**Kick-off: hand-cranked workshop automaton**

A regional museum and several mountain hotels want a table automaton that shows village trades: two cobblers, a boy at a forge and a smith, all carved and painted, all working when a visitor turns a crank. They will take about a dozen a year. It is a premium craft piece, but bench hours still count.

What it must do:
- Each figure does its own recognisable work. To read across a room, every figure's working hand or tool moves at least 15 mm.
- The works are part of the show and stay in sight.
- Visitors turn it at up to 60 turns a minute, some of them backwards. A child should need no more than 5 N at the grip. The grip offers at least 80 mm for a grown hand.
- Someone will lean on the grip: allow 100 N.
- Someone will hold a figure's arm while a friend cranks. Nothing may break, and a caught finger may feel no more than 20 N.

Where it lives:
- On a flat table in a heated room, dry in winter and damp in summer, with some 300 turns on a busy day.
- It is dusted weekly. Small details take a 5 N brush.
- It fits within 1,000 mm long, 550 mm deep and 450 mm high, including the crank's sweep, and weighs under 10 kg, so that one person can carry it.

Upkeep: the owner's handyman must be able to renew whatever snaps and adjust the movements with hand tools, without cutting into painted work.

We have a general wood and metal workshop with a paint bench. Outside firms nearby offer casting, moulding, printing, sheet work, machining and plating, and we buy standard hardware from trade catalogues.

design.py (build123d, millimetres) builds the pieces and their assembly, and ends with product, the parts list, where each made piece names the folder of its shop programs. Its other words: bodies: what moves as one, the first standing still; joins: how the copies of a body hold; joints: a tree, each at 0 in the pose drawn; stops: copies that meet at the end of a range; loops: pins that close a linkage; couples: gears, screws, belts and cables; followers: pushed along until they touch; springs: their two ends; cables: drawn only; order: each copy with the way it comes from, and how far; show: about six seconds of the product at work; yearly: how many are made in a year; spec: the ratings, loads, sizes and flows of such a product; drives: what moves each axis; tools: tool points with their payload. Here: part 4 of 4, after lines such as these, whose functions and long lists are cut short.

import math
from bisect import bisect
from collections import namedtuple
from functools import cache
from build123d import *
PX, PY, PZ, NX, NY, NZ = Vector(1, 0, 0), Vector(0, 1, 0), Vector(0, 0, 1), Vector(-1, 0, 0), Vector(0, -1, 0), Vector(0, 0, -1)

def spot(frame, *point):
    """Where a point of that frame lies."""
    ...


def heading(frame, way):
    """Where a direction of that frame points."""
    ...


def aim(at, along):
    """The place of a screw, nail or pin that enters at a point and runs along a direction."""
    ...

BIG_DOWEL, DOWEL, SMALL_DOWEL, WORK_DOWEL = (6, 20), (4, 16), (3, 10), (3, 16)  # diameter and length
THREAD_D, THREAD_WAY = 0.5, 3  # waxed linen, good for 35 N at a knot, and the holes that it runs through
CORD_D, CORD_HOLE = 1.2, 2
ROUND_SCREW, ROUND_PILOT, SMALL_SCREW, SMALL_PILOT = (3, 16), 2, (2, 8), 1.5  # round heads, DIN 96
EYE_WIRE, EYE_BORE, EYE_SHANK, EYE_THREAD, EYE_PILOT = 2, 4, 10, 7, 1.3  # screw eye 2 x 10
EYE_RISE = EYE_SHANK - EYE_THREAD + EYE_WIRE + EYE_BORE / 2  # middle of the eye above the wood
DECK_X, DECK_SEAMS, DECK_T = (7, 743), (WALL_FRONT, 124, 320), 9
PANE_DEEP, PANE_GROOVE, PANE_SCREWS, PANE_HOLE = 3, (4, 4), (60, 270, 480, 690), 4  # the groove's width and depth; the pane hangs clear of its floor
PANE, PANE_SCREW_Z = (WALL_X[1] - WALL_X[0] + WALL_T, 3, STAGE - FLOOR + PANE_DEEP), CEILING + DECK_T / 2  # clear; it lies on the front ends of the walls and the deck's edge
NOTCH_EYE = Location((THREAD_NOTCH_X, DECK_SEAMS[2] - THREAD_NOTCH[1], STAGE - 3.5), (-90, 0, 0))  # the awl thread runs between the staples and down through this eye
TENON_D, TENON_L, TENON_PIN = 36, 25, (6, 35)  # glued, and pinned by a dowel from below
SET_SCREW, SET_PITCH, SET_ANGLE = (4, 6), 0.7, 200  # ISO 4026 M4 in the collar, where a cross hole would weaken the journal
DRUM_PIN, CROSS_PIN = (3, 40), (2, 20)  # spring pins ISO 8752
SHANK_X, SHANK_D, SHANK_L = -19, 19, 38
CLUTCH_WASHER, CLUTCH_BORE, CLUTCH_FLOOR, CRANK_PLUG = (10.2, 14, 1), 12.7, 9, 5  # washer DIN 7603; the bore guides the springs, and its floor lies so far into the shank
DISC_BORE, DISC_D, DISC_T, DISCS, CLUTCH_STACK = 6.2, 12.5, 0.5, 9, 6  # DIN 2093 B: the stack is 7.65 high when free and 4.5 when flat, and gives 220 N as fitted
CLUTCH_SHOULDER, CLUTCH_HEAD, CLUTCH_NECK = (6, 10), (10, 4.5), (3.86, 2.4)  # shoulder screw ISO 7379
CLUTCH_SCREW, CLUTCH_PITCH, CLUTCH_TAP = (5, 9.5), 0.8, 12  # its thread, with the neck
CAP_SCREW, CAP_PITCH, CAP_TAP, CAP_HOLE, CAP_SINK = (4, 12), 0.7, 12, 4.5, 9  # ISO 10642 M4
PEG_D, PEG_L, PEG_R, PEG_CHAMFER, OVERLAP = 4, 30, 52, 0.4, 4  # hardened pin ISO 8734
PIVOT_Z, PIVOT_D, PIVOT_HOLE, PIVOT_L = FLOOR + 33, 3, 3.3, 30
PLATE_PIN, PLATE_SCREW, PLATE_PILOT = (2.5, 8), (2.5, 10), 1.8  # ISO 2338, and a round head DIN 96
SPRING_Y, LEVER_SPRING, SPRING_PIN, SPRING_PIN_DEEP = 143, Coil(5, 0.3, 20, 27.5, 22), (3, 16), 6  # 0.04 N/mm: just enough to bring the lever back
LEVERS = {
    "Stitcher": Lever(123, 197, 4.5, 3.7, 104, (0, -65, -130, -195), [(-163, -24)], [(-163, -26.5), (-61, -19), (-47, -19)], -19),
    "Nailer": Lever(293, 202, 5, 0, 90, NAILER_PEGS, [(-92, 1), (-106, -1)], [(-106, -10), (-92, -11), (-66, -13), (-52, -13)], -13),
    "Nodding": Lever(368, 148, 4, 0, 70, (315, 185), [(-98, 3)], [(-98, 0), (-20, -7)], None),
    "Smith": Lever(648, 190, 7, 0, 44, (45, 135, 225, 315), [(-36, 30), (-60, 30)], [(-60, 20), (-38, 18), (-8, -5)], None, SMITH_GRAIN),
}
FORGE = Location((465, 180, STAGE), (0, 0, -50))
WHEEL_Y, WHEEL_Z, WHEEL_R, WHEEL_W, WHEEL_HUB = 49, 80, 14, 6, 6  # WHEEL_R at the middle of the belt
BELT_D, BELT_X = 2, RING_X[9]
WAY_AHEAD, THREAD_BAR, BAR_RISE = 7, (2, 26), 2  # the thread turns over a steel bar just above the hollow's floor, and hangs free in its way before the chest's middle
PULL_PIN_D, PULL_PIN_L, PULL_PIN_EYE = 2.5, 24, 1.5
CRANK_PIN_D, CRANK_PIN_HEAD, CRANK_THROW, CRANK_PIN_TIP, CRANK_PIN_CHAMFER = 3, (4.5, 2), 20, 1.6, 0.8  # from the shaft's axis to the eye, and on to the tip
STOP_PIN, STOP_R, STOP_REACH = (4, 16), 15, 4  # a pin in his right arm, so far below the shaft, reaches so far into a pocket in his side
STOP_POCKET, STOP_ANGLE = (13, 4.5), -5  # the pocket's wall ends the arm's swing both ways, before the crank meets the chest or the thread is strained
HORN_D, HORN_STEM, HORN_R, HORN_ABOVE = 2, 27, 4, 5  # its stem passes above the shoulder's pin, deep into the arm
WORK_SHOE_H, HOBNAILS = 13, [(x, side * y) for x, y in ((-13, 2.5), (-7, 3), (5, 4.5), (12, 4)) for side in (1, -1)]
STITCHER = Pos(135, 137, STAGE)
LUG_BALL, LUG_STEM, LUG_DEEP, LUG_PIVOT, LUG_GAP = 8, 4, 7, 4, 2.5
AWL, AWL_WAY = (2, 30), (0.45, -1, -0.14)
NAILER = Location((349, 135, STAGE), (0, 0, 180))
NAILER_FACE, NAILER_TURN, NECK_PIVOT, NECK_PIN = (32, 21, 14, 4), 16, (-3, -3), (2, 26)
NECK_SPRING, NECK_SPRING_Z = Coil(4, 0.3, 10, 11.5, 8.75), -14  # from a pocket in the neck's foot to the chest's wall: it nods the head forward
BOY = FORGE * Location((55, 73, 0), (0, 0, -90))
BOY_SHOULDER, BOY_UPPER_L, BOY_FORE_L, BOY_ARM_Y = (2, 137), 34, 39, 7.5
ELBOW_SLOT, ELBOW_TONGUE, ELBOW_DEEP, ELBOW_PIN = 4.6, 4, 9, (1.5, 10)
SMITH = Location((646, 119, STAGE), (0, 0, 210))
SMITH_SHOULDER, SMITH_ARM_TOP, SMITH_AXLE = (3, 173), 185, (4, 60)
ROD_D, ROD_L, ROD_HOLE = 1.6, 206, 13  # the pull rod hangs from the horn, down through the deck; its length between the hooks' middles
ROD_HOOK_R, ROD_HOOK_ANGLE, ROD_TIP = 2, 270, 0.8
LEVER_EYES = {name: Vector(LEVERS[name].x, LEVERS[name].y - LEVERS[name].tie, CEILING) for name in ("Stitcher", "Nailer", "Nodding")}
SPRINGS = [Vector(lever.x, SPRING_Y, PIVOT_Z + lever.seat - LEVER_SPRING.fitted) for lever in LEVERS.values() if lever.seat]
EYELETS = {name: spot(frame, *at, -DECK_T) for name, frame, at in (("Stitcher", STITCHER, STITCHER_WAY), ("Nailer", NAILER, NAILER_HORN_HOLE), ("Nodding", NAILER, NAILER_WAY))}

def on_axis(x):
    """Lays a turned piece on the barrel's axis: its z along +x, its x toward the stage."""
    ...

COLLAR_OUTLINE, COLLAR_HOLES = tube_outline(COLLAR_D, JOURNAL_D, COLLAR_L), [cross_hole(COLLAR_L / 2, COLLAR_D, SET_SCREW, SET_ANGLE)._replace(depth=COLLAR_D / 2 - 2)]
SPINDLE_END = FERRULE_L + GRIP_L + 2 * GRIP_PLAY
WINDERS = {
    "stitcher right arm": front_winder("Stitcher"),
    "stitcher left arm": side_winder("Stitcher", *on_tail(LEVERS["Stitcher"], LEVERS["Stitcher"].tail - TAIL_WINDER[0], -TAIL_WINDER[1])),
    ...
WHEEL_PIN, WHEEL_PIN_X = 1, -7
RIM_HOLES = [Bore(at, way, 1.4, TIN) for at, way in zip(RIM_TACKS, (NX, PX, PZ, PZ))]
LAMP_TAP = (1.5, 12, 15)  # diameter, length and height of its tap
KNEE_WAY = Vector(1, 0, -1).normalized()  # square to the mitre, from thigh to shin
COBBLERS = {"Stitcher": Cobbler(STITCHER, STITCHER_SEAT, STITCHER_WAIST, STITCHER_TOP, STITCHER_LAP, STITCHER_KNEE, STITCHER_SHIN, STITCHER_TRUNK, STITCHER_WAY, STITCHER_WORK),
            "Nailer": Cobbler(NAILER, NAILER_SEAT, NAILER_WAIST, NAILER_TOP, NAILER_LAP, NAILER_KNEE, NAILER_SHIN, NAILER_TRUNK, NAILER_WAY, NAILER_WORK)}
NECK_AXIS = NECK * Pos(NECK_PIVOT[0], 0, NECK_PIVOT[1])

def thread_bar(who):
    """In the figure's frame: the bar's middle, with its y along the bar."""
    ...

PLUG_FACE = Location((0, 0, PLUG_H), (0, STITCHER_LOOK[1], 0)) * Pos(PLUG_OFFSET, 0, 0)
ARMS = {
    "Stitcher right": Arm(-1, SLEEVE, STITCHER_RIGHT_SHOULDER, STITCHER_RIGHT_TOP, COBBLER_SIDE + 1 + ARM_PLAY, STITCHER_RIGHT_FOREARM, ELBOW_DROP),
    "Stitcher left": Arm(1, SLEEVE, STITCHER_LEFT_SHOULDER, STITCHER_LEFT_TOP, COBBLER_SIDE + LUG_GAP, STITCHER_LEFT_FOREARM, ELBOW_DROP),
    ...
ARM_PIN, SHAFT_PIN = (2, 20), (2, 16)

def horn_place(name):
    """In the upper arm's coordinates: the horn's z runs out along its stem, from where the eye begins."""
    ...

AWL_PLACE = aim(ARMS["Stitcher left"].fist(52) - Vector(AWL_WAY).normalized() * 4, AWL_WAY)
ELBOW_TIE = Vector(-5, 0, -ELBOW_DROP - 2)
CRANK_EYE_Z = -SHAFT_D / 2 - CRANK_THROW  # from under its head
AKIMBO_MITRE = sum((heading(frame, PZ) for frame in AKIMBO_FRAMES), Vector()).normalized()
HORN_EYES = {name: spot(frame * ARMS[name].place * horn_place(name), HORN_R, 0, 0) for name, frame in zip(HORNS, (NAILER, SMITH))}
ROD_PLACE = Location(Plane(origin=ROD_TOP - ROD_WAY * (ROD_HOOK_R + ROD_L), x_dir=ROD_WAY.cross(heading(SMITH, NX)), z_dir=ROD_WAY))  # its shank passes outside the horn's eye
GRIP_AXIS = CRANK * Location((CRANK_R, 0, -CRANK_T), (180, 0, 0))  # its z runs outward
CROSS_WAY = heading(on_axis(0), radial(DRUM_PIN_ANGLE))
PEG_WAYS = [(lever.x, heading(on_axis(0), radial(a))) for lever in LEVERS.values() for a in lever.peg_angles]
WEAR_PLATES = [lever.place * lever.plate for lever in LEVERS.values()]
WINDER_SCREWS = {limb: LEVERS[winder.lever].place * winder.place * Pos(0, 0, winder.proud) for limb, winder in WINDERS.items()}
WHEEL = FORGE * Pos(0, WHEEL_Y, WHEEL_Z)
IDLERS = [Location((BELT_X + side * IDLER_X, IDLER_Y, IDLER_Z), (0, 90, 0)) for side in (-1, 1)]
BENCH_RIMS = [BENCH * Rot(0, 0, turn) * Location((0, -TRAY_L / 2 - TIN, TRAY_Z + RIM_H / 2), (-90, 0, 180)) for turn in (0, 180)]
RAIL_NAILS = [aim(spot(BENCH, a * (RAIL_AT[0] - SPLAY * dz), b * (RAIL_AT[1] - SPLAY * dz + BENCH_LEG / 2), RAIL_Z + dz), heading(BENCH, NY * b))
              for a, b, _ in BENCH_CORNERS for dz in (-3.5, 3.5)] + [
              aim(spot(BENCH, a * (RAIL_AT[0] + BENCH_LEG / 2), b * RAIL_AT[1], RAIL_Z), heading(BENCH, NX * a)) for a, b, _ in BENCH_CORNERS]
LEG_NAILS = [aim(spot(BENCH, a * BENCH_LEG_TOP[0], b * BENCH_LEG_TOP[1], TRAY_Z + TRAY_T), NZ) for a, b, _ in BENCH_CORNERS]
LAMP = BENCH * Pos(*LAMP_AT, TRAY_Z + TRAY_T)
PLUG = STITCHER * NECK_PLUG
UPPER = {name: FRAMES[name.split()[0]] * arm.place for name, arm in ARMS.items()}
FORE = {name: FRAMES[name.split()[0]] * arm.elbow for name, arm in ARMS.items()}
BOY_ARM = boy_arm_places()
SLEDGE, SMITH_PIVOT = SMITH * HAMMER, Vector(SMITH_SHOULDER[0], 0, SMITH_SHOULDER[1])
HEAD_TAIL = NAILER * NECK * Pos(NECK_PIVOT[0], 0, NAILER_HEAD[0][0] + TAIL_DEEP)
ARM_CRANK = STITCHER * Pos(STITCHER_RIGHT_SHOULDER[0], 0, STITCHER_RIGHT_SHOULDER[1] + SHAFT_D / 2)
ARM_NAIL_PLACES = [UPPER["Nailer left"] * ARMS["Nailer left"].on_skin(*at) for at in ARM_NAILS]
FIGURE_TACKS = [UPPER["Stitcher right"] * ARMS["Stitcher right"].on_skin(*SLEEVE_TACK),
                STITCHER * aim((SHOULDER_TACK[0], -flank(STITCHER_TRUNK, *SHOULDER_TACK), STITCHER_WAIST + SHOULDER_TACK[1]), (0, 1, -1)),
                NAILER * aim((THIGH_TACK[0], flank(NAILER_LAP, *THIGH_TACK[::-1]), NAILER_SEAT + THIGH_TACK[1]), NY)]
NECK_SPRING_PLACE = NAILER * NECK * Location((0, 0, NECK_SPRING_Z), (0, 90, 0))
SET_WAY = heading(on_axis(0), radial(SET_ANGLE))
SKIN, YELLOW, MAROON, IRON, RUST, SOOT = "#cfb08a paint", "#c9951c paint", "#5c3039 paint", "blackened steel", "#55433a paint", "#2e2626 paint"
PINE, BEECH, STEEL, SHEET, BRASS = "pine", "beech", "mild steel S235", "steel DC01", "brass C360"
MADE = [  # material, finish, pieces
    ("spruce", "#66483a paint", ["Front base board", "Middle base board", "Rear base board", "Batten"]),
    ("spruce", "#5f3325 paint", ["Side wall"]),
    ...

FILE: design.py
def steel_part(name, grams, **more):
    return {"bought": name, "material": "mild steel wire", "finish": IRON, "grams": grams, **more}


def standard(name, finish=IRON):
    return {"bought": name, "finish": finish}


def beech_dowel(size):
    return {"bought": f"wood dowel {size[0]} x {size[1]}, beech, plain", "material": BEECH, "finish": BEECH, "grams": round(size[0] ** 2 * size[1] / 1800, 2)}


def cuts_thread(d, pitch, length):
    return [{"male": True, "d": d, "pitch": -pitch, "from": [0, 0, -length], "to": [0, 0, 0]}]


def brass_tack(length):
    """Its head is touched up with paint."""
    return {"bought": f"brass nail 1.2 x {length}, round head 2.4", "material": "brass", "finish": "#4a3c30 paint", "grams": 0.08}


def round_head(size, pitch, grams):
    return steel_part(f"round-head wood screw DIN 96 {size[0]} x {size[1]}", grams, threads=cuts_thread(size[0], pitch, size[1]))


def slotted_pin(size, kilonewtons):
    return {"bought": f"slotted spring pin ISO 8752 {size[0]} x {size[1]}, heavy duty, {kilonewtons} kN", "material": "spring steel", "finish": IRON,
            "grams": round(size[0] ** 2 * size[1] / 270, 2), "flexible": True}


CAP_SCREW_NAME, SET_SCREW_NAME, CLUTCH_SCREW_NAME = "Cap screw, thread lock", "Collar screw, thread lock", "Clutch screw, thread lock"
BOUGHT = [
    (standard("WOOD 3.5x50"), ["Wall screw", "Post screw"]),
    (standard("WOOD 3.5x25"), ["Batten screw", "Deck screw"]),
    (standard("WOOD 3x25"), ["Stand screw", "Shoe screw"]),
    (standard("WOOD 3x35"), ["Stool screw"]),
    (standard("WOOD 3x45"), ["Leg screw"]),
    (standard("ISO10642 M4x12"), [CAP_SCREW_NAME]),
    (standard("ISO4026 M4x6"), [SET_SCREW_NAME]),
    ({"bought": "shoulder screw 6 x 10, M5, ISO 7379, 12.9", "material": "alloy steel 12.9", "finish": IRON, "grams": 5.9,
      "threads": [{"male": True, "d": CLUTCH_SCREW[0], "pitch": CLUTCH_PITCH, "from": [0, 0, -CLUTCH_NECK[1]], "to": [0, 0, -CLUTCH_SCREW[1]]}]}, [CLUTCH_SCREW_NAME]),
    (round_head(ROUND_SCREW, 1.35, 0.9), ["Bracket screw", "Tip winding screw", "Pane screw"]),
    ({"bought": f"clear polycarbonate pane {PANE[0]} x {PANE[2]} x {PANE[1]}, cut to size, with four {PANE_HOLE} mm holes", "material": "polycarbonate",
      "finish": "#dfe6e6 plastic", "grams": 293}, ["Front pane"]),
    (round_head(PLATE_SCREW, 1.1, 0.42), ["Plate screw"]),
    (round_head(SMALL_SCREW, 0.9, 0.22), ["Winding screw"]),
    (steel_part("screw eye 2 x 10, eye 4, wood thread, zinc plated steel", 0.7, material="zinc steel", finish="zinc steel", threads=cuts_thread(EYE_WIRE, 0.9, EYE_THREAD)), ["Screw eye"]),
    (steel_part("clout nail 2 x 16, flat head 7, steel", 0.55), ["Base nail"]),
    (steel_part("nail 2 x 30, flat head 4.8, steel", 0.77), ["Shoulder nail"]),
    (steel_part("nail 1.4 x 25, flat head 3.2, steel", 0.3), ["Boy shoulder nail", "Arm nail"]),
    (steel_part("nail 1.2 x 20, lost head 1.8, steel", 0.18), ["Bench brad"]),
    (brass_tack(6), ["Rim tack", "Hobnail", "Figure tack"]),
    (brass_tack(8), ["Stool tack"]),
    (slotted_pin(DRUM_PIN, 6.32), ["Drum pin"]),
    (slotted_pin(CROSS_PIN, 2.82), ["Cross pin"]),
    ({"bought": "disc spring DIN 2093 B, 12.5 x 6.2 x 0.5, 293 N", "material": "spring steel 51CrV4", "finish": IRON, "grams": 0.36, "flexible": True}, ["Disc spring"]),
    ({"bought": "flat ring DIN 7603 10 x 14 x 1, vulcanised fibre", "material": "vulcanised fibre", "finish": "#3a2a24 plastic", "grams": 0.09}, ["Clutch washer"]),
    ({"bought": f"wood plug {CLUTCH_BORE} x {CRANK_PLUG}, beech, tapered", "material": BEECH, "finish": SOOT, "grams": 0.48}, ["Crank plug"]),
    ({"bought": "tubular rivet 4 x 0.5 x 8, DIN 7340, brass", "material": "brass", "finish": "brass", "grams": 0.46}, ["Thread eyelet"]),
    ({"bought": "tubular rivet 3.2 x 0.3 x 5, steel", "material": "mild steel", "finish": RUST, "grams": 0.13}, ["Handle ferrule"]),
    ({"bought": "clevis pin ISO2341 B 4 x 28, 1 mm cross hole, zinc-plated", "material": "free-cutting steel", "finish": "zinc steel", "grams": 2.96}, ["Pulley axle"]),
    ({"bought": "opened split pin ISO1234 1 x 8, in 4 mm pin, zinc-plated steel", "material": "mild steel", "finish": "zinc steel", "grams": 0.05, "flexible": True}, ["Split pin"]),
    ({"bought": f"hardened dowel pin {PEG_D} m6 x {PEG_L}, steel, ISO 8734", "material": "hardened steel, 60 HRC", "finish": "ground steel", "grams": 2.96}, ["Peg"]),
    *[(standard(f"ISO2338 {d}x{length}"), [name]) for name, (d, length) in {
        "Lever pin": (PIVOT_D, PIVOT_L), "Spring guide": SPRING_PIN, "Plate pin": PLATE_PIN, "Arm stop pin": STOP_PIN, "Thread bar": THREAD_BAR, "Plug pin": NECK_PIN,
        "Neck pin": NECK_PIN, "Shaft pin": SHAFT_PIN, "Lug pin": ARM_PIN, "Awl": AWL, "Elbow pin": ELBOW_PIN, "Smith axle": SMITH_AXLE}.items()],
    (standard(f"ISO2338 {WHEEL_PIN}x{WHEEL_HUB}", "steel"), ["Wheel pin"]),  # what is soldered is bought bright
    (standard(f"ISO2338 {LAMP_TAP[0]}x{LAMP_TAP[1]}", SOOT), ["Lamp tap"]),
    (standard("ISO7089 M10"), ["Thrust washer"]),
    (standard("ISO7089 M5"), ["Shaft washer"]),
    (standard("ISO7089 M4"), ["Axle washer", "Pulley washer"]),
    (standard("ISO7089 M2"), ["Shoulder washer"]),
    (steel_part("large washer ISO7093 M3.5, 11 x 0.8, plain steel", 0.5, finish=SOOT), ["Forge foot"]),
    (beech_dowel(BIG_DOWEL), ["Fork dowel", "Seat dowel", "Hip dowel"]),
    (beech_dowel(DOWEL), ["Anvil dowel", "Knee dowel", "Waist dowel", "Elbow dowel", "Arm dowel", "Boy dowel", "Neck dowel", "Plug dowel"]),
    (beech_dowel(TENON_PIN), ["Tenon dowel"]),
    (beech_dowel(WORK_DOWEL), ["Work dowel"]),
    (beech_dowel(SMALL_DOWEL), ["Small dowel"]),
    ({"bought": "round drive belt 2 mm, welded endless in place", "material": "polyurethane", "finish": "#6b4226 rubber", "grams": 3.4, "flexible": True}, ["Belt"]),  # cut 5 % short
]
PIECES = {name: {"folder": name.lower().replace(" ", "_"), "material": material, "finish": finish} for material, finish, names in MADE for name in names}
PIECES |= {name: dict(entry) for entry, names in BOUGHT for name in names}
PIECES["Collar"]["threads"] = [{"male": False, "d": SET_SCREW[0], "pitch": SET_PITCH, "from": COLLAR_HOLES[0].at, "to": COLLAR_HOLES[0].at + COLLAR_HOLES[0].along * SET_SCREW[1]}]
PIECES["Left journal"]["threads"] = [{"male": False, "d": CLUTCH_SCREW[0], "pitch": CLUTCH_PITCH, "from": [0, 0, 0], "to": [0, 0, CLUTCH_TAP]}]
PIECES["Grip spindle"]["threads"] = [{"male": False, "d": CAP_SCREW[0], "pitch": CAP_PITCH, "from": [0, 0, SPINDLE_END], "to": [0, 0, SPINDLE_END - CAP_TAP]}]


def copy(name, *numbers):
    return [f"{name}-{n}" for n in numbers or (1,)]


def ones(*names):
    return [f"{name}-1" for name in names]


def joined(how, *rows):
    """Each row: a copy, then the copies that are joined to it."""
    return [[other, first, how] for first, *others in rows for other in others]


LIMBS = {name: [f"{name} upper arm-1", f"Elbow dowel-{k}", f"{name} forearm-1"] for k, name in enumerate(ARMS, 1)}
LEVER_SETS = {name: [f"{name} lever-1", f"Wear plate-{k}", f"Plate pin-{k}", f"Plate screw-{k}"] for k, name in enumerate(LEVERS, 1)}
LEVER_PEGS = {name: [f"Peg-{k}" for k, (x, _) in enumerate(PEG_WAYS, 1) if x == lever.x] for name, lever in LEVERS.items()}
DISC_STACK = copy("Disc spring", *range(1, DISCS + 1))
BODIES = {  # loose washers are listed with what they ride on
    "stage": ones("Front base board"),
    "barrel": [*ones("Left drum", "Middle drum", "Right drum", "Left journal", "Right journal", "Collar", "Coupling sleeve", "Cross pin", "Clutch washer", SET_SCREW_NAME, CLUTCH_SCREW_NAME),
               *sum(LEVER_PEGS.values(), []), *DISC_STACK, *copy("Tenon dowel", 1, 2), *copy("Drum pin", 1, 2), *copy("Thrust washer", 1, 2)],
    "crank": ones("Crank shank", "Crank arm", "Crank plug", "Grip spindle", "Grip cap", CAP_SCREW_NAME),
    "grip": ones("Grip"),
    "stitcher lever": [*LEVER_SETS["Stitcher"], "Spring guide-1", *copy("Winding screw", 1, 2)],
    "nailer lever": [*LEVER_SETS["Nailer"], "Spring guide-2", "Tip winding screw-1"],
    "nodding lever": [*LEVER_SETS["Nodding"], "Winding screw-3"],
    "smith lever": [*LEVER_SETS["Smith"], "Tip winding screw-2"],
    "stitcher right arm": [*LIMBS["Stitcher right"], *ones("Shoulder shaft", "Shaft pin", "Shaft washer", "Arm crank pin", "Arm stop pin", "Fist weight", "Figure tack")],
    "stitcher left arm": [*LIMBS["Stitcher left"], *ones("Lug pin", "Awl")],
    "nailer arm": [*LIMBS["Nailer right"], "Horn-1"],
    "nailer head": ones("Nailer head", "Pull pin"),
    "smith arms": [*LIMBS["Smith right"], *LIMBS["Smith left"], "Horn-2", *ones("Smith axle", "Hammer handle", "Handle ferrule", "Hammer head"), *copy("Axle washer", 1, 2)],
    "pull rod": ones("Pull rod"),
    "left pulley": ["Guide pulley-1"],
    "right pulley": ["Guide pulley-2"],
    "forge wheel": ones("Forge wheel", "Forge crank", "Wheel pin"),
    "boy upper arm": ones("Boy right upper arm", "Elbow pin"),
    "boy forearm": ones("Boy right forearm"),
}


def cobbler_glue(who, k):
    lap, first, second = f"{who} lap-1", 2 * k - 1, 2 * k
    return [[f"Stool seat-{k}", f"{who} stool-1", lap], [f"Seat dowel-{k}", f"{who} stool-1", lap], [f"Work dowel-{k}", lap, f"Work shoe-{k}"], [lap, f"{who} trunk-1"],
            *[[f"Waist dowel-{n}", lap, f"{who} trunk-1"] for n in (first, second)],
            *[row for side, n in ((1, first), (2, second)) for row in ([f"{who} shin-{side}", lap, f"Knee dowel-{n}", f"Shoe-{n}"], [f"Knee dowel-{n}", lap])]]


JOINS = [
    *joined("glue",  # white glue for wood, shellac for the arm's crank pin, epoxy wherever else metal is set
            ones("Middle drum", "Left drum", "Right drum"), ["Tenon dowel-1", *ones("Left drum", "Middle drum")], ["Tenon dowel-2", *ones("Middle drum", "Right drum")],
            *[[f"Fork dowel-{n}", "Middle base board-1", f"Lever fork-{(n + 1) // 2}"] for n in range(1, 9)],
            *[[f"Fork dowel-{n + 8}", "Middle base board-1", f"Rest post-{(n + 1) // 2}"] for n in range(1, 9)],
            ["Middle base board-1", *copy("Lever fork", 1, 2, 3, 4), *copy("Rest post", 1, 2, 3, 4)],
            ["Rear deck board-1", *copy("Forge leg", 1, 2, 3, 4), *copy("Guide staple", 1, 2), *copy("Thread eyelet", 1, 2, 3)],
            ["Bench top-1", *copy("Bench leg", 1, 2, 3, 4), "Lamp post-1"],
            *[[rail, *copy("Bench leg", *legs)] for rail, legs in (("Front rail-1", (3, 4)), ("Front rail-2", (1, 2)), ("Side rail-1", (2, 3)), ("Side rail-2", (1, 4)))],
            ones("Anvil", "Anvil stand"), *[[dowel, *ones("Anvil", "Anvil stand")] for dowel in copy("Anvil dowel", 1, 2)],
            *cobbler_glue("Stitcher", 1), *cobbler_glue("Nailer", 2), ones("Neck plug", "Stitcher head", "Plug dowel"), ones("Stitcher head", "Plug dowel"),
            *[row for upper, dowel, fore in LIMBS.values() for row in ([dowel, upper, fore], [upper, fore])],
            ["Nailer trunk-1", "Nailer left upper arm-1", *copy("Arm dowel", 1, 2)], ["Nailer left upper arm-1", *copy("Arm dowel", 1, 2)],
            ones("Hammer handle", "Smith left forearm", "Handle ferrule", "Smith right forearm", "Hammer head"), ones("Stitcher right forearm", "Fist weight"),
            ones("Shoulder shaft", "Stitcher right upper arm", "Arm crank pin"),
            ones("Stitcher trunk", "Shoulder lug"), ones("Nailer head", "Pull pin"), ones("Nailer right upper arm", "Horn"), ["Smith right upper arm-1", "Horn-2"],
            *[row for n in (1, 2) for row in ([f"Boy leg-{n}", f"Boy shoe-{n}", "Boy shorts-1", f"Boy dowel-{n}"], ["Boy shorts-1", *copy("Boy dowel", n, n + 2)])],
            ["Boy trunk-1", *ones("Boy shorts", "Boy head", "Boy left upper arm"), *copy("Boy dowel", 3, 4, 5), "Small dowel-1"],
            ["Boy head-1", "Boy dowel-5"], ["Boy left upper arm-1", "Boy left forearm-1", *copy("Small dowel", 1, 2)], ["Boy left forearm-1", "Small dowel-2"],
            ["Smith left leg-1", "Shoe-5", "Hip dowel-1"], ["Smith right leg-1", "Shoe-6", "Hip dowel-2"], ones("Smith head", "Neck dowel"),
            ["Smith trunk-1", *ones("Smith left leg", "Smith right leg", "Smith head", "Neck dowel"), *copy("Hip dowel", 1, 2)]),
    *joined("press",
            *[[f"{drum} drum-1", *LEVER_PEGS[name]] for drum, name in (("Left", "Stitcher"), ("Left", "Nailer"), ("Middle", "Nodding"), ("Right", "Smith"))],
            ["Drum pin-1", *ones("Left drum", "Left journal")], ["Drum pin-2", *ones("Right drum", "Right journal")],
            ones("Cross pin", "Coupling sleeve", "Left journal"), ones("Crank shank", "Crank plug"),
            *[[f"Lever fork-{n}", f"Lever pin-{n}"] for n in (1, 2, 3, 4)], ["Stitcher lever-1", "Spring guide-1"], ["Nailer lever-1", "Spring guide-2"],
            *[[lever, pin] for lever, _, pin, _ in LEVER_SETS.values()], ones("Stitcher right upper arm", "Arm stop pin"),
            ones("Shaft pin", "Stitcher right upper arm"), ones("Stitcher trunk", "Plug pin", "Thread bar"), ["Nailer trunk-1", "Thread bar-2"],
            ones("Stitcher left upper arm", "Lug pin"), ones("Stitcher left forearm", "Awl"), ones("Nailer trunk", "Neck pin"), ones("Boy right upper arm", "Elbow pin"),
            ones("Smith axle", "Smith left upper arm", "Smith right upper arm")),
    *joined("solder",  # soft solder, on bright metal; forge and lamp are painted afterward
            ones("Forge pan", "Forge skirt", "Tuyere", "Wheel hood"), ["Forge skirt-1", *ones("Wheel bracket", "Blast pipe"), *copy("Forge leg", 1, 2, 3, 4)],
            *[[f"Forge leg-{n}", f"Forge foot-{n}", "Forge brace-1"] for n in (1, 2, 3, 4)], ones("Lamp post", "Lamp hook", "Lamp tap"), ones("Wheel pin", "Forge wheel", "Forge crank")),
    *joined("weld", ones("Crank arm", "Crank shank", "Grip spindle")),  # TIG
]


def hinge(name, at, axis, on="stage", **more):
    return {"name": name, "type": "hinge", "on": on, "moves": name, "at": at, "axis": axis, **more}


def stroke(name, ratio=1):
    """The range of what follows that lever."""
    return sorted(round(ratio * a, 2) for a in (-LEVERS[name].lift, LEVERS[name].swing - LEVERS[name].lift))


# A thread turns a limb by the lever's arm over the limb's, and its winding screw sets the rest. The ratio varies by up to a quarter over the stroke: these are means
LEFT_PIVOT, ELBOW_KNOT = spot(UPPER["Stitcher left"], 0, LUG_PIVOT, 0), spot(FORE["Stitcher left"], ELBOW_TIE + (0, 8, 0))
THREAD_DRIVES = {"stitcher right arm": ("Stitcher", 5.4), "stitcher left arm": ("Stitcher", -2.8), "nailer arm": ("Nailer", 4.7), "nailer head": ("Nodding", 2.9),
                 "smith arms": ("Smith", 2.5), "pull rod": ("Smith", -2.3)}  # its cord keeps the rod upright while the horn swings
STOP_SWING = 2 * math.degrees(math.asin((STOP_POCKET[0] - STOP_PIN[0]) / 4 / STOP_R))
STOP_RANGE = [round(STOP_ANGLE + side * STOP_SWING, 2) for side in (-1, 1)]  # wider than his stroke
BARREL_AXIS = on_axis(BELT_X).position
JOINTS = [
    hinge("barrel", BARREL_AXIS, NX),  # the pegs rise on the stage side; turned backward, it stops where a peg meets a wear plate, and the crank slips
    hinge("crank", on_axis(SHANK_X).position, NX, "barrel", holds_by=ones("Clutch washer", "Crank shank")),
    hinge("grip", GRIP_AXIS.position, PX, "crank"),
    *[hinge(f"{name.lower()} lever", lever.place.position, PX, range=stroke(name)) for name, lever in LEVERS.items()],
    hinge("stitcher right arm", UPPER["Stitcher right"].position, heading(STITCHER, NY), range=STOP_RANGE),
    *[hinge(name, at, axis, range=stroke(*THREAD_DRIVES[name])) for name, at, axis in (
        ("stitcher left arm", LEFT_PIVOT, heading(STITCHER, PX)),
        ("nailer arm", UPPER["Nailer right"].position, heading(NAILER, NY)), ("nailer head", (NAILER * NECK_AXIS).position, heading(NAILER * NECK_AXIS, NY)),
        ("smith arms", UPPER["Smith right"].position, heading(SMITH, NY)))],
    hinge("pull rod", HORN_EYES["Smith right"], heading(SMITH, NY), "smith arms", range=stroke(*THREAD_DRIVES["pull rod"])),  # it rides round in the horn's eye
    hinge("left pulley", IDLERS[0].position, PX),
    hinge("right pulley", IDLERS[1].position, NX),
    hinge("forge wheel", WHEEL.position, heading(FORGE, PX)),
    hinge("boy upper arm", BOY_ARM[0].position, heading(BOY, NY)),
    hinge("boy forearm", BOY_ARM[1].position, heading(BOY, NY), "boy upper arm"),
]


def thread(*points, d=THREAD_D, finish="#b9a47c plastic"):
    """Waxed linen, except for the nodding head, and taut from point to point; each is (body, place). It rounds each guide over a few diameters."""
    through = []
    for (body, a), (other, b) in zip(points, points[1:]):
        way = (Vector(b) - a).normalized()
        through += [[body, Vector(a) + way * (1.2 if through else 0), way], [other, Vector(b) - way * (0 if b is points[-1][1] else 1.2), way]]
    return {"d": d, "finish": finish, "through": through}


def on_winder(limb, d=THREAD_D):
    """Where the thread is wound on its screw."""
    name, _, screw, _, proud = WINDERS[limb]
    return f"{name.lower()} lever", spot(WINDER_SCREWS[limb], 0, 0, -proud / 2) + PZ * (screw[0] + d) / 2 * (1 if limb == "stitcher left arm" else -1)


def through_lever(limb, d=THREAD_D):
    """Down through the lever, and round to its winding screw."""
    lever, (body, wound) = LEVERS[WINDERS[limb].lever], on_winder(limb, d)
    under = spot(lever.place, 0, -lever.tie, lever.bottom_at(lever.tie) - 1.5)
    beside = Vector(wound.X, wound.Y, min(under.Z, wound.Z - 3))
    return [(body, spot(lever.place, 0, -lever.tie, lever.top_at(lever.tie) + 2)), (body, under), (body, beside), (body, wound)]


def to_lever(limb):
    """From the eyelet in the deck, through the screw eye."""
    name = WINDERS[limb].lever
    return [("stage", EYELETS[name] - PZ * 1.5), ("stage", LEVER_EYES[name] - PZ * EYE_RISE), *through_lever(limb)]


def over_bar(who):
    reach = (THREAD_BAR[0] + THREAD_D) / 2
    return "stage", spot(COBBLERS[who].frame * thread_bar(who), reach, 0, reach)


def put(copies, way=PZ, travel=60, **more):
    return {"put": [copies] if isinstance(copies, str) else copies, "from": way, "travel": travel, **more}


def group(name, first, *steps):
    return {"group": name, "steps": [{"put": [first]}, *steps]}


def each(name, places, first=1, travel=30):
    """Nails, screws and pins, each along its own z."""
    return [put(f"{name}-{k}", heading(place, PZ), travel) for k, place in enumerate(places, first)]


def arm_group(name, *steps):
    upper, dowel, fore = LIMBS[name]
    return group(name.lower() + " arm", upper, put(dowel, NZ, 20), put(fore, NZ, 30), *steps)


def seated(who, k):
    pair = 2 * k - 1, 2 * k
    knee = heading(COBBLERS[who].frame, KNEE_WAY)
    return [f"{who} lap-1", put(copy("Knee dowel", *pair), knee, 20), put(copy(f"{who} shin", 1, 2), knee, 30), put(copy("Shoe", *pair), NZ, 20), put(copy("Shoe screw", *pair), NZ, 30),
            put([*copy("Waist dowel", *pair), f"Work dowel-{k}"], PZ, 20), put(f"{who} trunk-1", PZ, 20), put(f"Work shoe-{k}", PZ, 20)]


def horn_in(name, k):
    return put(f"Horn-{k}", heading(UPPER[name] * horn_place(name), PZ), 20)


def lever_group(name, k, *steps):
    lever, plate, pin, screw = LEVER_SETS[name]
    above = heading(WEAR_PLATES[k], PZ)
    return group(f"{name.lower()} lever", lever, put(pin, above, 10), put(plate, above, 10), put(screw, above, 12), *steps)


def sides(frame):
    return heading(frame, PY), heading(frame, NY)


# The threads are not among the steps: one is looped through the crank pin and one knotted to the pull pin, and both are fed down over their bars before the heads go in.
# All five are led through their eyes and levers last, through the open front, and wound up until each limb stands as drawn; then the plates are set through the deck, and the pane closes the front
(NAILER_LEFT, NAILER_RIGHT), (BOY_LEFT, BOY_RIGHT), (SMITH_LEFT, SMITH_RIGHT), (FORGE_BACK, _) = sides(NAILER), sides(BOY), sides(SMITH), sides(FORGE)
ORDER = [
    group("crank", "Crank arm-1", put("Crank shank-1", PX, 20), put("Grip spindle-1", NX, 20), put("Grip-1", NX, 120), put("Grip cap-1", NX, 10), put(copy(CAP_SCREW_NAME), NX, 20)),
    group("barrel", "Middle drum-1", put("Left drum-1", NX, 35), put("Right drum-1", PX, 35), put(copy("Tenon dowel", 1, 2), NZ, 45),
          put("Left journal-1", NX, 75), put("Right journal-1", PX, 75),
          put(copy("Drum pin", 1, 2), CROSS_WAY), *[put(f"Peg-{k}", way, 25) for k, (_, way) in enumerate(PEG_WAYS, 1)], put("Thrust washer-1", NX, 125), put("Thrust washer-2", PX, 30)),
    lever_group("Stitcher", 0, put("Spring guide-1", NZ, 10), put(copy("Winding screw", 1, 2), PX, 10)),
    lever_group("Nailer", 1, put("Spring guide-2", NZ, 10), put("Tip winding screw-1", NY, 20)),
    lever_group("Nodding", 2, put("Winding screw-3", PX, 10)),
    lever_group("Smith", 3, put("Tip winding screw-2", NY, 20)),

    arm_group("Stitcher right", put("Arm stop pin-1", PY, 15), put("Fist weight-1", heading(FORE["Stitcher right"], PY), 15), *each("Figure tack", FIGURE_TACKS[:1], travel=10)),
    arm_group("Stitcher left", put("Awl-1", heading(FORE["Stitcher left"] * AWL_PLACE, NZ), 20)),
    group("stitcher head", "Neck plug-1", *[put(piece, heading(PLUG * PLUG_FACE, PZ), 10) for piece in ones("Plug dowel", "Stitcher head")]),
    group("stitcher", *seated("Stitcher", 1), *each("Figure tack", FIGURE_TACKS[1:2], 2, 10), put("Thread bar-1", PY, 35),
          put("Shoulder shaft-1", PY), put("Arm crank pin-1", PZ, 45), put("@stitcher head", PZ, 20), put("Plug pin-1", NX, 35),
          put("Shaft washer-1", NY, 20), put("@stitcher right arm", NY, 30), put("Shaft pin-1", NX, 30), put("Shoulder lug-1", PY, 15), put("@stitcher left arm", PY, 40), put("Lug pin-1", NX, 30)),
    arm_group("Nailer right", horn_in("Nailer right", 1)),
    arm_group("Nailer left"),
    group("nailer head", "Nailer head-1", put("Pull pin-1", NZ, 15), put("Neck spring-1", heading(NECK_SPRING_PLACE, PZ), 10)),
    group("nailer", *seated("Nailer", 2), put(copy("Hobnail", *range(1, len(HOBNAILS) + 1)), PZ, 10), *each("Figure tack", FIGURE_TACKS[2:], 3, 10),
          put("Thread bar-2", heading(NAILER * NECK_AXIS, NY), 40), put("@nailer head", PZ, 40), put("Neck pin-1", heading(NAILER * NECK_AXIS, NY), 40),
          put(copy("Arm dowel", 1, 2), NAILER_LEFT, 15), put("@nailer left arm", NAILER_LEFT, 30), *each("Arm nail", ARM_NAIL_PLACES),
          put("Shoulder washer-1", NAILER_RIGHT, 10), put("@nailer right arm", NAILER_RIGHT, 30),
          put("Shoulder nail-1", NAILER_RIGHT, 40)),
    group("boy right arm", "Boy right upper arm-1", put("Boy right forearm-1", heading(BOY_ARM[1], NZ), 20), put("Elbow pin-1", BOY_RIGHT, 20)),
    group("boy", "Boy shorts-1", put(copy("Boy dowel", 1, 2), NZ, 15), put(copy("Boy leg", 1, 2), NZ, 15), put(copy("Boy shoe", 1, 2), NZ, 15), put(copy("Boy dowel", 3, 4), PZ, 15),
          put("Boy trunk-1", PZ, 15), put("Boy dowel-5", PZ, 15), put("Boy head-1", PZ, 15), put("Small dowel-1", BOY_LEFT, 10), put("Boy left upper arm-1", BOY_LEFT, 15),
          *[put(piece, heading(BOY, AKIMBO_MITRE), 15) for piece in ("Small dowel-2", "Boy left forearm-1")],
          put("Shoulder washer-2", BOY_RIGHT, 10), put("@boy right arm", BOY_RIGHT, 20), put("Boy shoulder nail-1", BOY_RIGHT, 30)),
    group("smith right arm", "Smith right upper arm-1", put(LIMBS["Smith right"][1], NZ, 20), horn_in("Smith right", 2)),
    group("smith left arm", "Smith left upper arm-1", put(LIMBS["Smith left"][1], NZ, 20)),
    # Both fists are threaded on the handle first, and find their own angles on the elbow dowels while the glue is wet
    group("hammer", "Hammer handle-1", *[put(piece, heading(SLEDGE, PX), travel) for piece, travel in zip(ones("Smith left forearm", "Handle ferrule", "Smith right forearm", "Hammer head"), (95, 75, 45, 15))]),
    group("smith", "Smith trunk-1", put(copy("Hip dowel", 1, 2), NZ, 15), put("Smith left leg-1", NZ, 15), put("Smith right leg-1", NZ, 15), put(copy("Shoe", 5, 6), NZ, 15),
          put("Neck dowel-1", PZ, 15), put("Smith head-1", PZ, 15), put("Smith axle-1", SMITH_LEFT), put("Axle washer-1", SMITH_RIGHT, 15), put("Axle washer-2", SMITH_LEFT, 15),
          put("@smith right arm", SMITH_RIGHT, 30), put("@smith left arm", SMITH_LEFT, 30), {"put": ["@hammer"], "path": [NZ * 10, heading(SMITH, PX) * 70]}),

    group("bench", "Bench top-1", put(copy("Bench leg", 1, 2, 3, 4), NZ, 20), put(copy("Front rail", 1, 2), NZ, 45), put(copy("Side rail", 1, 2), NZ, 45), *each("Bench brad", RAIL_NAILS + LEG_NAILS, travel=25),
          *[put(f"Bench rim-{k}", heading(place, NZ), 40) for k, place in enumerate(BENCH_RIMS, 1)],
          *each("Rim tack", [place * aim(hole.at, hole.along) for place in BENCH_RIMS for hole in RIM_HOLES], travel=10)),
    group("lamp", "Lamp post-1", put("Lamp hook-1", PZ, 15), put("Lamp tap-1", heading(LAMP * Rot(0, 0, -20), PX), 10)),
    group("forge", "Forge skirt-1", put("Forge pan-1", PZ, 20), put("Tuyere-1", PZ, 25), put(copy("Forge leg", 1, 2, 3, 4), NZ, 20), put("Wheel bracket-1", FORGE_BACK, 10),
          put("Blast pipe-1", NZ, 85), put("Forge brace-1", NZ, 45), put(copy("Forge foot", 1, 2, 3, 4), NZ, 15), put("Forge wheel-1", FORGE_BACK, 30), put("Forge crank-1", heading(FORGE, PX), 35),
          put("Wheel pin-1", FORGE_BACK, 15), put("Wheel hood-1", PZ, 25)),
    group("anvil", "Anvil stand-1", put(copy("Anvil dowel", 1, 2), PZ, 15), put("Anvil-1", PZ, 15)),
    group("deck", "Side wall-1", put("Rear deck board-1", PZ, 10), put("Side wall-2", NZ, 10), put("Front deck board-1", PZ, 10),
          put([*copy("Deck screw", *range(1, 9)), *copy("Guide staple", 1, 2)]), put([*copy("Screw eye", 1, 2, 3), *copy("Thread eyelet", 1, 2, 3)], NZ, 10), put("Screw eye-4", PY, 30),
          put("Stool plate-1", PZ, 10), put(copy("Stool tack", 1, 2, 3, 4), PZ, 10), put(ones("Stitcher stool", "Nailer stool"), PZ, 10), put(copy("Stool screw", 1, 2, 3, 4), NZ, 40),
          put(copy("Seat dowel", 1, 2), PZ, 15), put(copy("Stool seat", 1, 2), PZ, 15), put("@bench", PZ, 10), put(copy("Bench brad", 17, 18, 19, 20), NZ, 25),
          put("@stitcher", PZ, 100), put("@nailer", PZ, 100), put("@lamp", PZ, 30), put("@forge", PZ, 20), put("@boy", BOY_LEFT, 20), put(copy("Leg screw", 1, 2), NZ, 50),
          put("@anvil", PZ, 10), put(copy("Stand screw", 1, 2), NZ, 30), put("@smith", PZ, 130), put(copy("Leg screw", 3, 4), NZ, 50)),

    {"put": ["Batten-3"]},
    put(ones("Front base board", "Middle base board", "Rear base board"), PZ, 10), put(copy("Batten screw", *range(1, 7)), NZ, 30), put(copy("Base nail", 1, 2, 3, 4), PZ, 20),
    put("Left bearing post-1", PZ, 10), put(copy("Post screw", 1, 2), NZ), put("@barrel", PX, 125), put("Right bearing post-1", PX, 25), put(copy("Post screw", 3, 4), NZ),
    put("Collar-1", NX, 95), put(copy(SET_SCREW_NAME), SET_WAY, 10), put("Coupling sleeve-1", NX, 75), put("Cross pin-1", CROSS_WAY, 25), put("Clutch washer-1", NX, 35), put("@crank", NX, 35),
    *[put(disc, NX, 20) for disc in DISC_STACK], put(copy(CLUTCH_SCREW_NAME), NX, 30), put("Crank plug-1", NX, 10),
    put([*copy("Fork dowel", *range(1, 17)), *copy("Lever spring", 1, 2)], PZ, 20), put([*copy("Lever fork", 1, 2, 3, 4), *copy("Rest post", 1, 2, 3, 4)], PZ, 15),
    {"put": ["@nailer lever"], "path": [PZ * 12, NY * 10, PZ * 20]},  # its plate slides in under a peg
    *[put(f"@{name.lower()} lever", PZ, 30) for name in LEVERS if name != "Nailer"], put(copy("Lever pin", 1, 2, 3, 4), NX, 30),
    put(copy("Pulley bracket", 1, 2), PZ, 10), put(copy("Bracket screw", 1, 2), PZ, 20), *[put(piece, PZ, 25) for piece in ("Guide pulley-1", "Pulley washer-1", "Guide pulley-2")],
    put("Pulley axle-1", PX, 30), put("Pulley washer-2", NX, 10), put("Split pin-1", PZ, 12),
    put("@deck", PZ, 120), put(copy("Batten", 1, 2), NZ, 10), put([*copy("Wall screw", *range(1, 9)), *copy("Batten screw", 7, 8, 9, 10)], NZ),
    {"put": ["Pull rod-1"], "in_place": "opened"},
    {"put": ["Belt-1"], "in_place": "threaded"},
    put("Front pane-1", PZ, 20), put(copy("Pane screw", 1, 2, 3, 4), NY, 20),
]

product = {
    "name": "Engadine workshop automaton",
    "yearly": 12,
    "pieces": PIECES,
    "bodies": BODIES,
    "joins": JOINS,
    "joints": JOINTS,
    "drives": [],  # turned by hand
    "tools": [{"on": f"{name} forearm-1", "at": spot(FORE[name], ARMS[name].fist(reach)), "payload_kg": 0.008}
              for name, reach in (("Stitcher right", 52), ("Stitcher left", 52), ("Nailer right", 46), ("Smith right", 58))],
    "stops": [*[{"joint": f"{name.lower()} lever", "at": -lever.lift, "between": [f"{name} lever-1", f"Rest post-{k}"]} for k, (name, lever) in enumerate(LEVERS.items(), 1)],
              *[{"joint": "stitcher right arm", "at": end, "between": ones("Arm stop pin", "Stitcher trunk")} for end in STOP_RANGE],
              {"joint": "smith arms", "at": 0, "between": ones("Hammer head", "Anvil")}],
    "followers": [{"joint": f"{name.lower()} lever", "between": [LEVER_SETS[name][1], *LEVER_PEGS[name]], "toward": -1} for name in LEVERS],
    "couples": [*[{"follows": name, "drive": f"{lever.lower()} lever", "ratio": ratio, "cable": True} for name, (lever, ratio) in THREAD_DRIVES.items()],
                *[{"follows": name, "drive": "barrel", "between": [BODIES[name][0], "Right drum-1"], "belt": "Belt-1", "crossed": name != "right pulley"}
                  for name in ("left pulley", "right pulley", "forge wheel")]],

    "loops": [{"between": ["boy forearm", "forge wheel"], "at": spot(BOY_ARM[1], 0, 0, -BOY_FORE_L), "axis": heading(FORGE, PX)}],
    "springs": [*[{"copy": f"Lever spring-{k}", "from": ["stage", at], "to": [body, at + (0, 0, LEVER_SPRING.fitted)]} for k, (at, body) in enumerate(zip(SPRINGS, ("stitcher lever", "nailer lever")), 1)],
                {"copy": "Neck spring-1", "from": ["nailer head", NECK_SPRING_PLACE.position], "to": ["stage", spot(NECK_SPRING_PLACE, 0, 0, NECK_SPRING.fitted)]}],
    # The hand gives all the power: there is no supply, motor, board or sensor. The cables are four pull threads and the smith's cord.
    "cables": [
        thread(("stitcher right arm", spot(ARM_CRANK, CRANK_PIN_D / 2, 0, CRANK_EYE_Z)), over_bar("Stitcher"), *to_lever("stitcher right arm")),
        thread(("stitcher left arm", ELBOW_KNOT), ("stage", spot(NOTCH_EYE, 0, -1, EYE_RISE - 1)), on_winder("stitcher left arm")),
        thread(("nailer arm", HORN_EYES["Nailer right"] - PZ * (HORN_R + HORN_D / 4)), ("stage", EYELETS["Nailer"] + PZ * (DECK_T + 1.5)), *to_lever("nailer arm")),
        thread(("nailer head", spot(HEAD_TAIL, 0, 0, PULL_PIN_EYE - PULL_PIN_L)), over_bar("Nailer"), *to_lever("nailer head"), finish="#d9d4c6 plastic"),  # braided polyethylene: linen might snap when his head is held
        thread(("pull rod", spot(ROD_PLACE, 0, 0, -ROD_HOOK_R - ROD_D / 4)), *through_lever("smith arms", CORD_D), d=CORD_D),
    ],
    "order": ORDER,
    "show": [{"move": {"barrel": 720}, "seconds": 6, "steady": True}],
    "spec": {"size": [900, 450, 390], "grams": 8500,
             "loads": [{"joint": "barrel", "newton_metres": 8}]},  # a hand's full 100 N on the grip; running takes about 0.2 N m, and the clutch passes 0.5
}
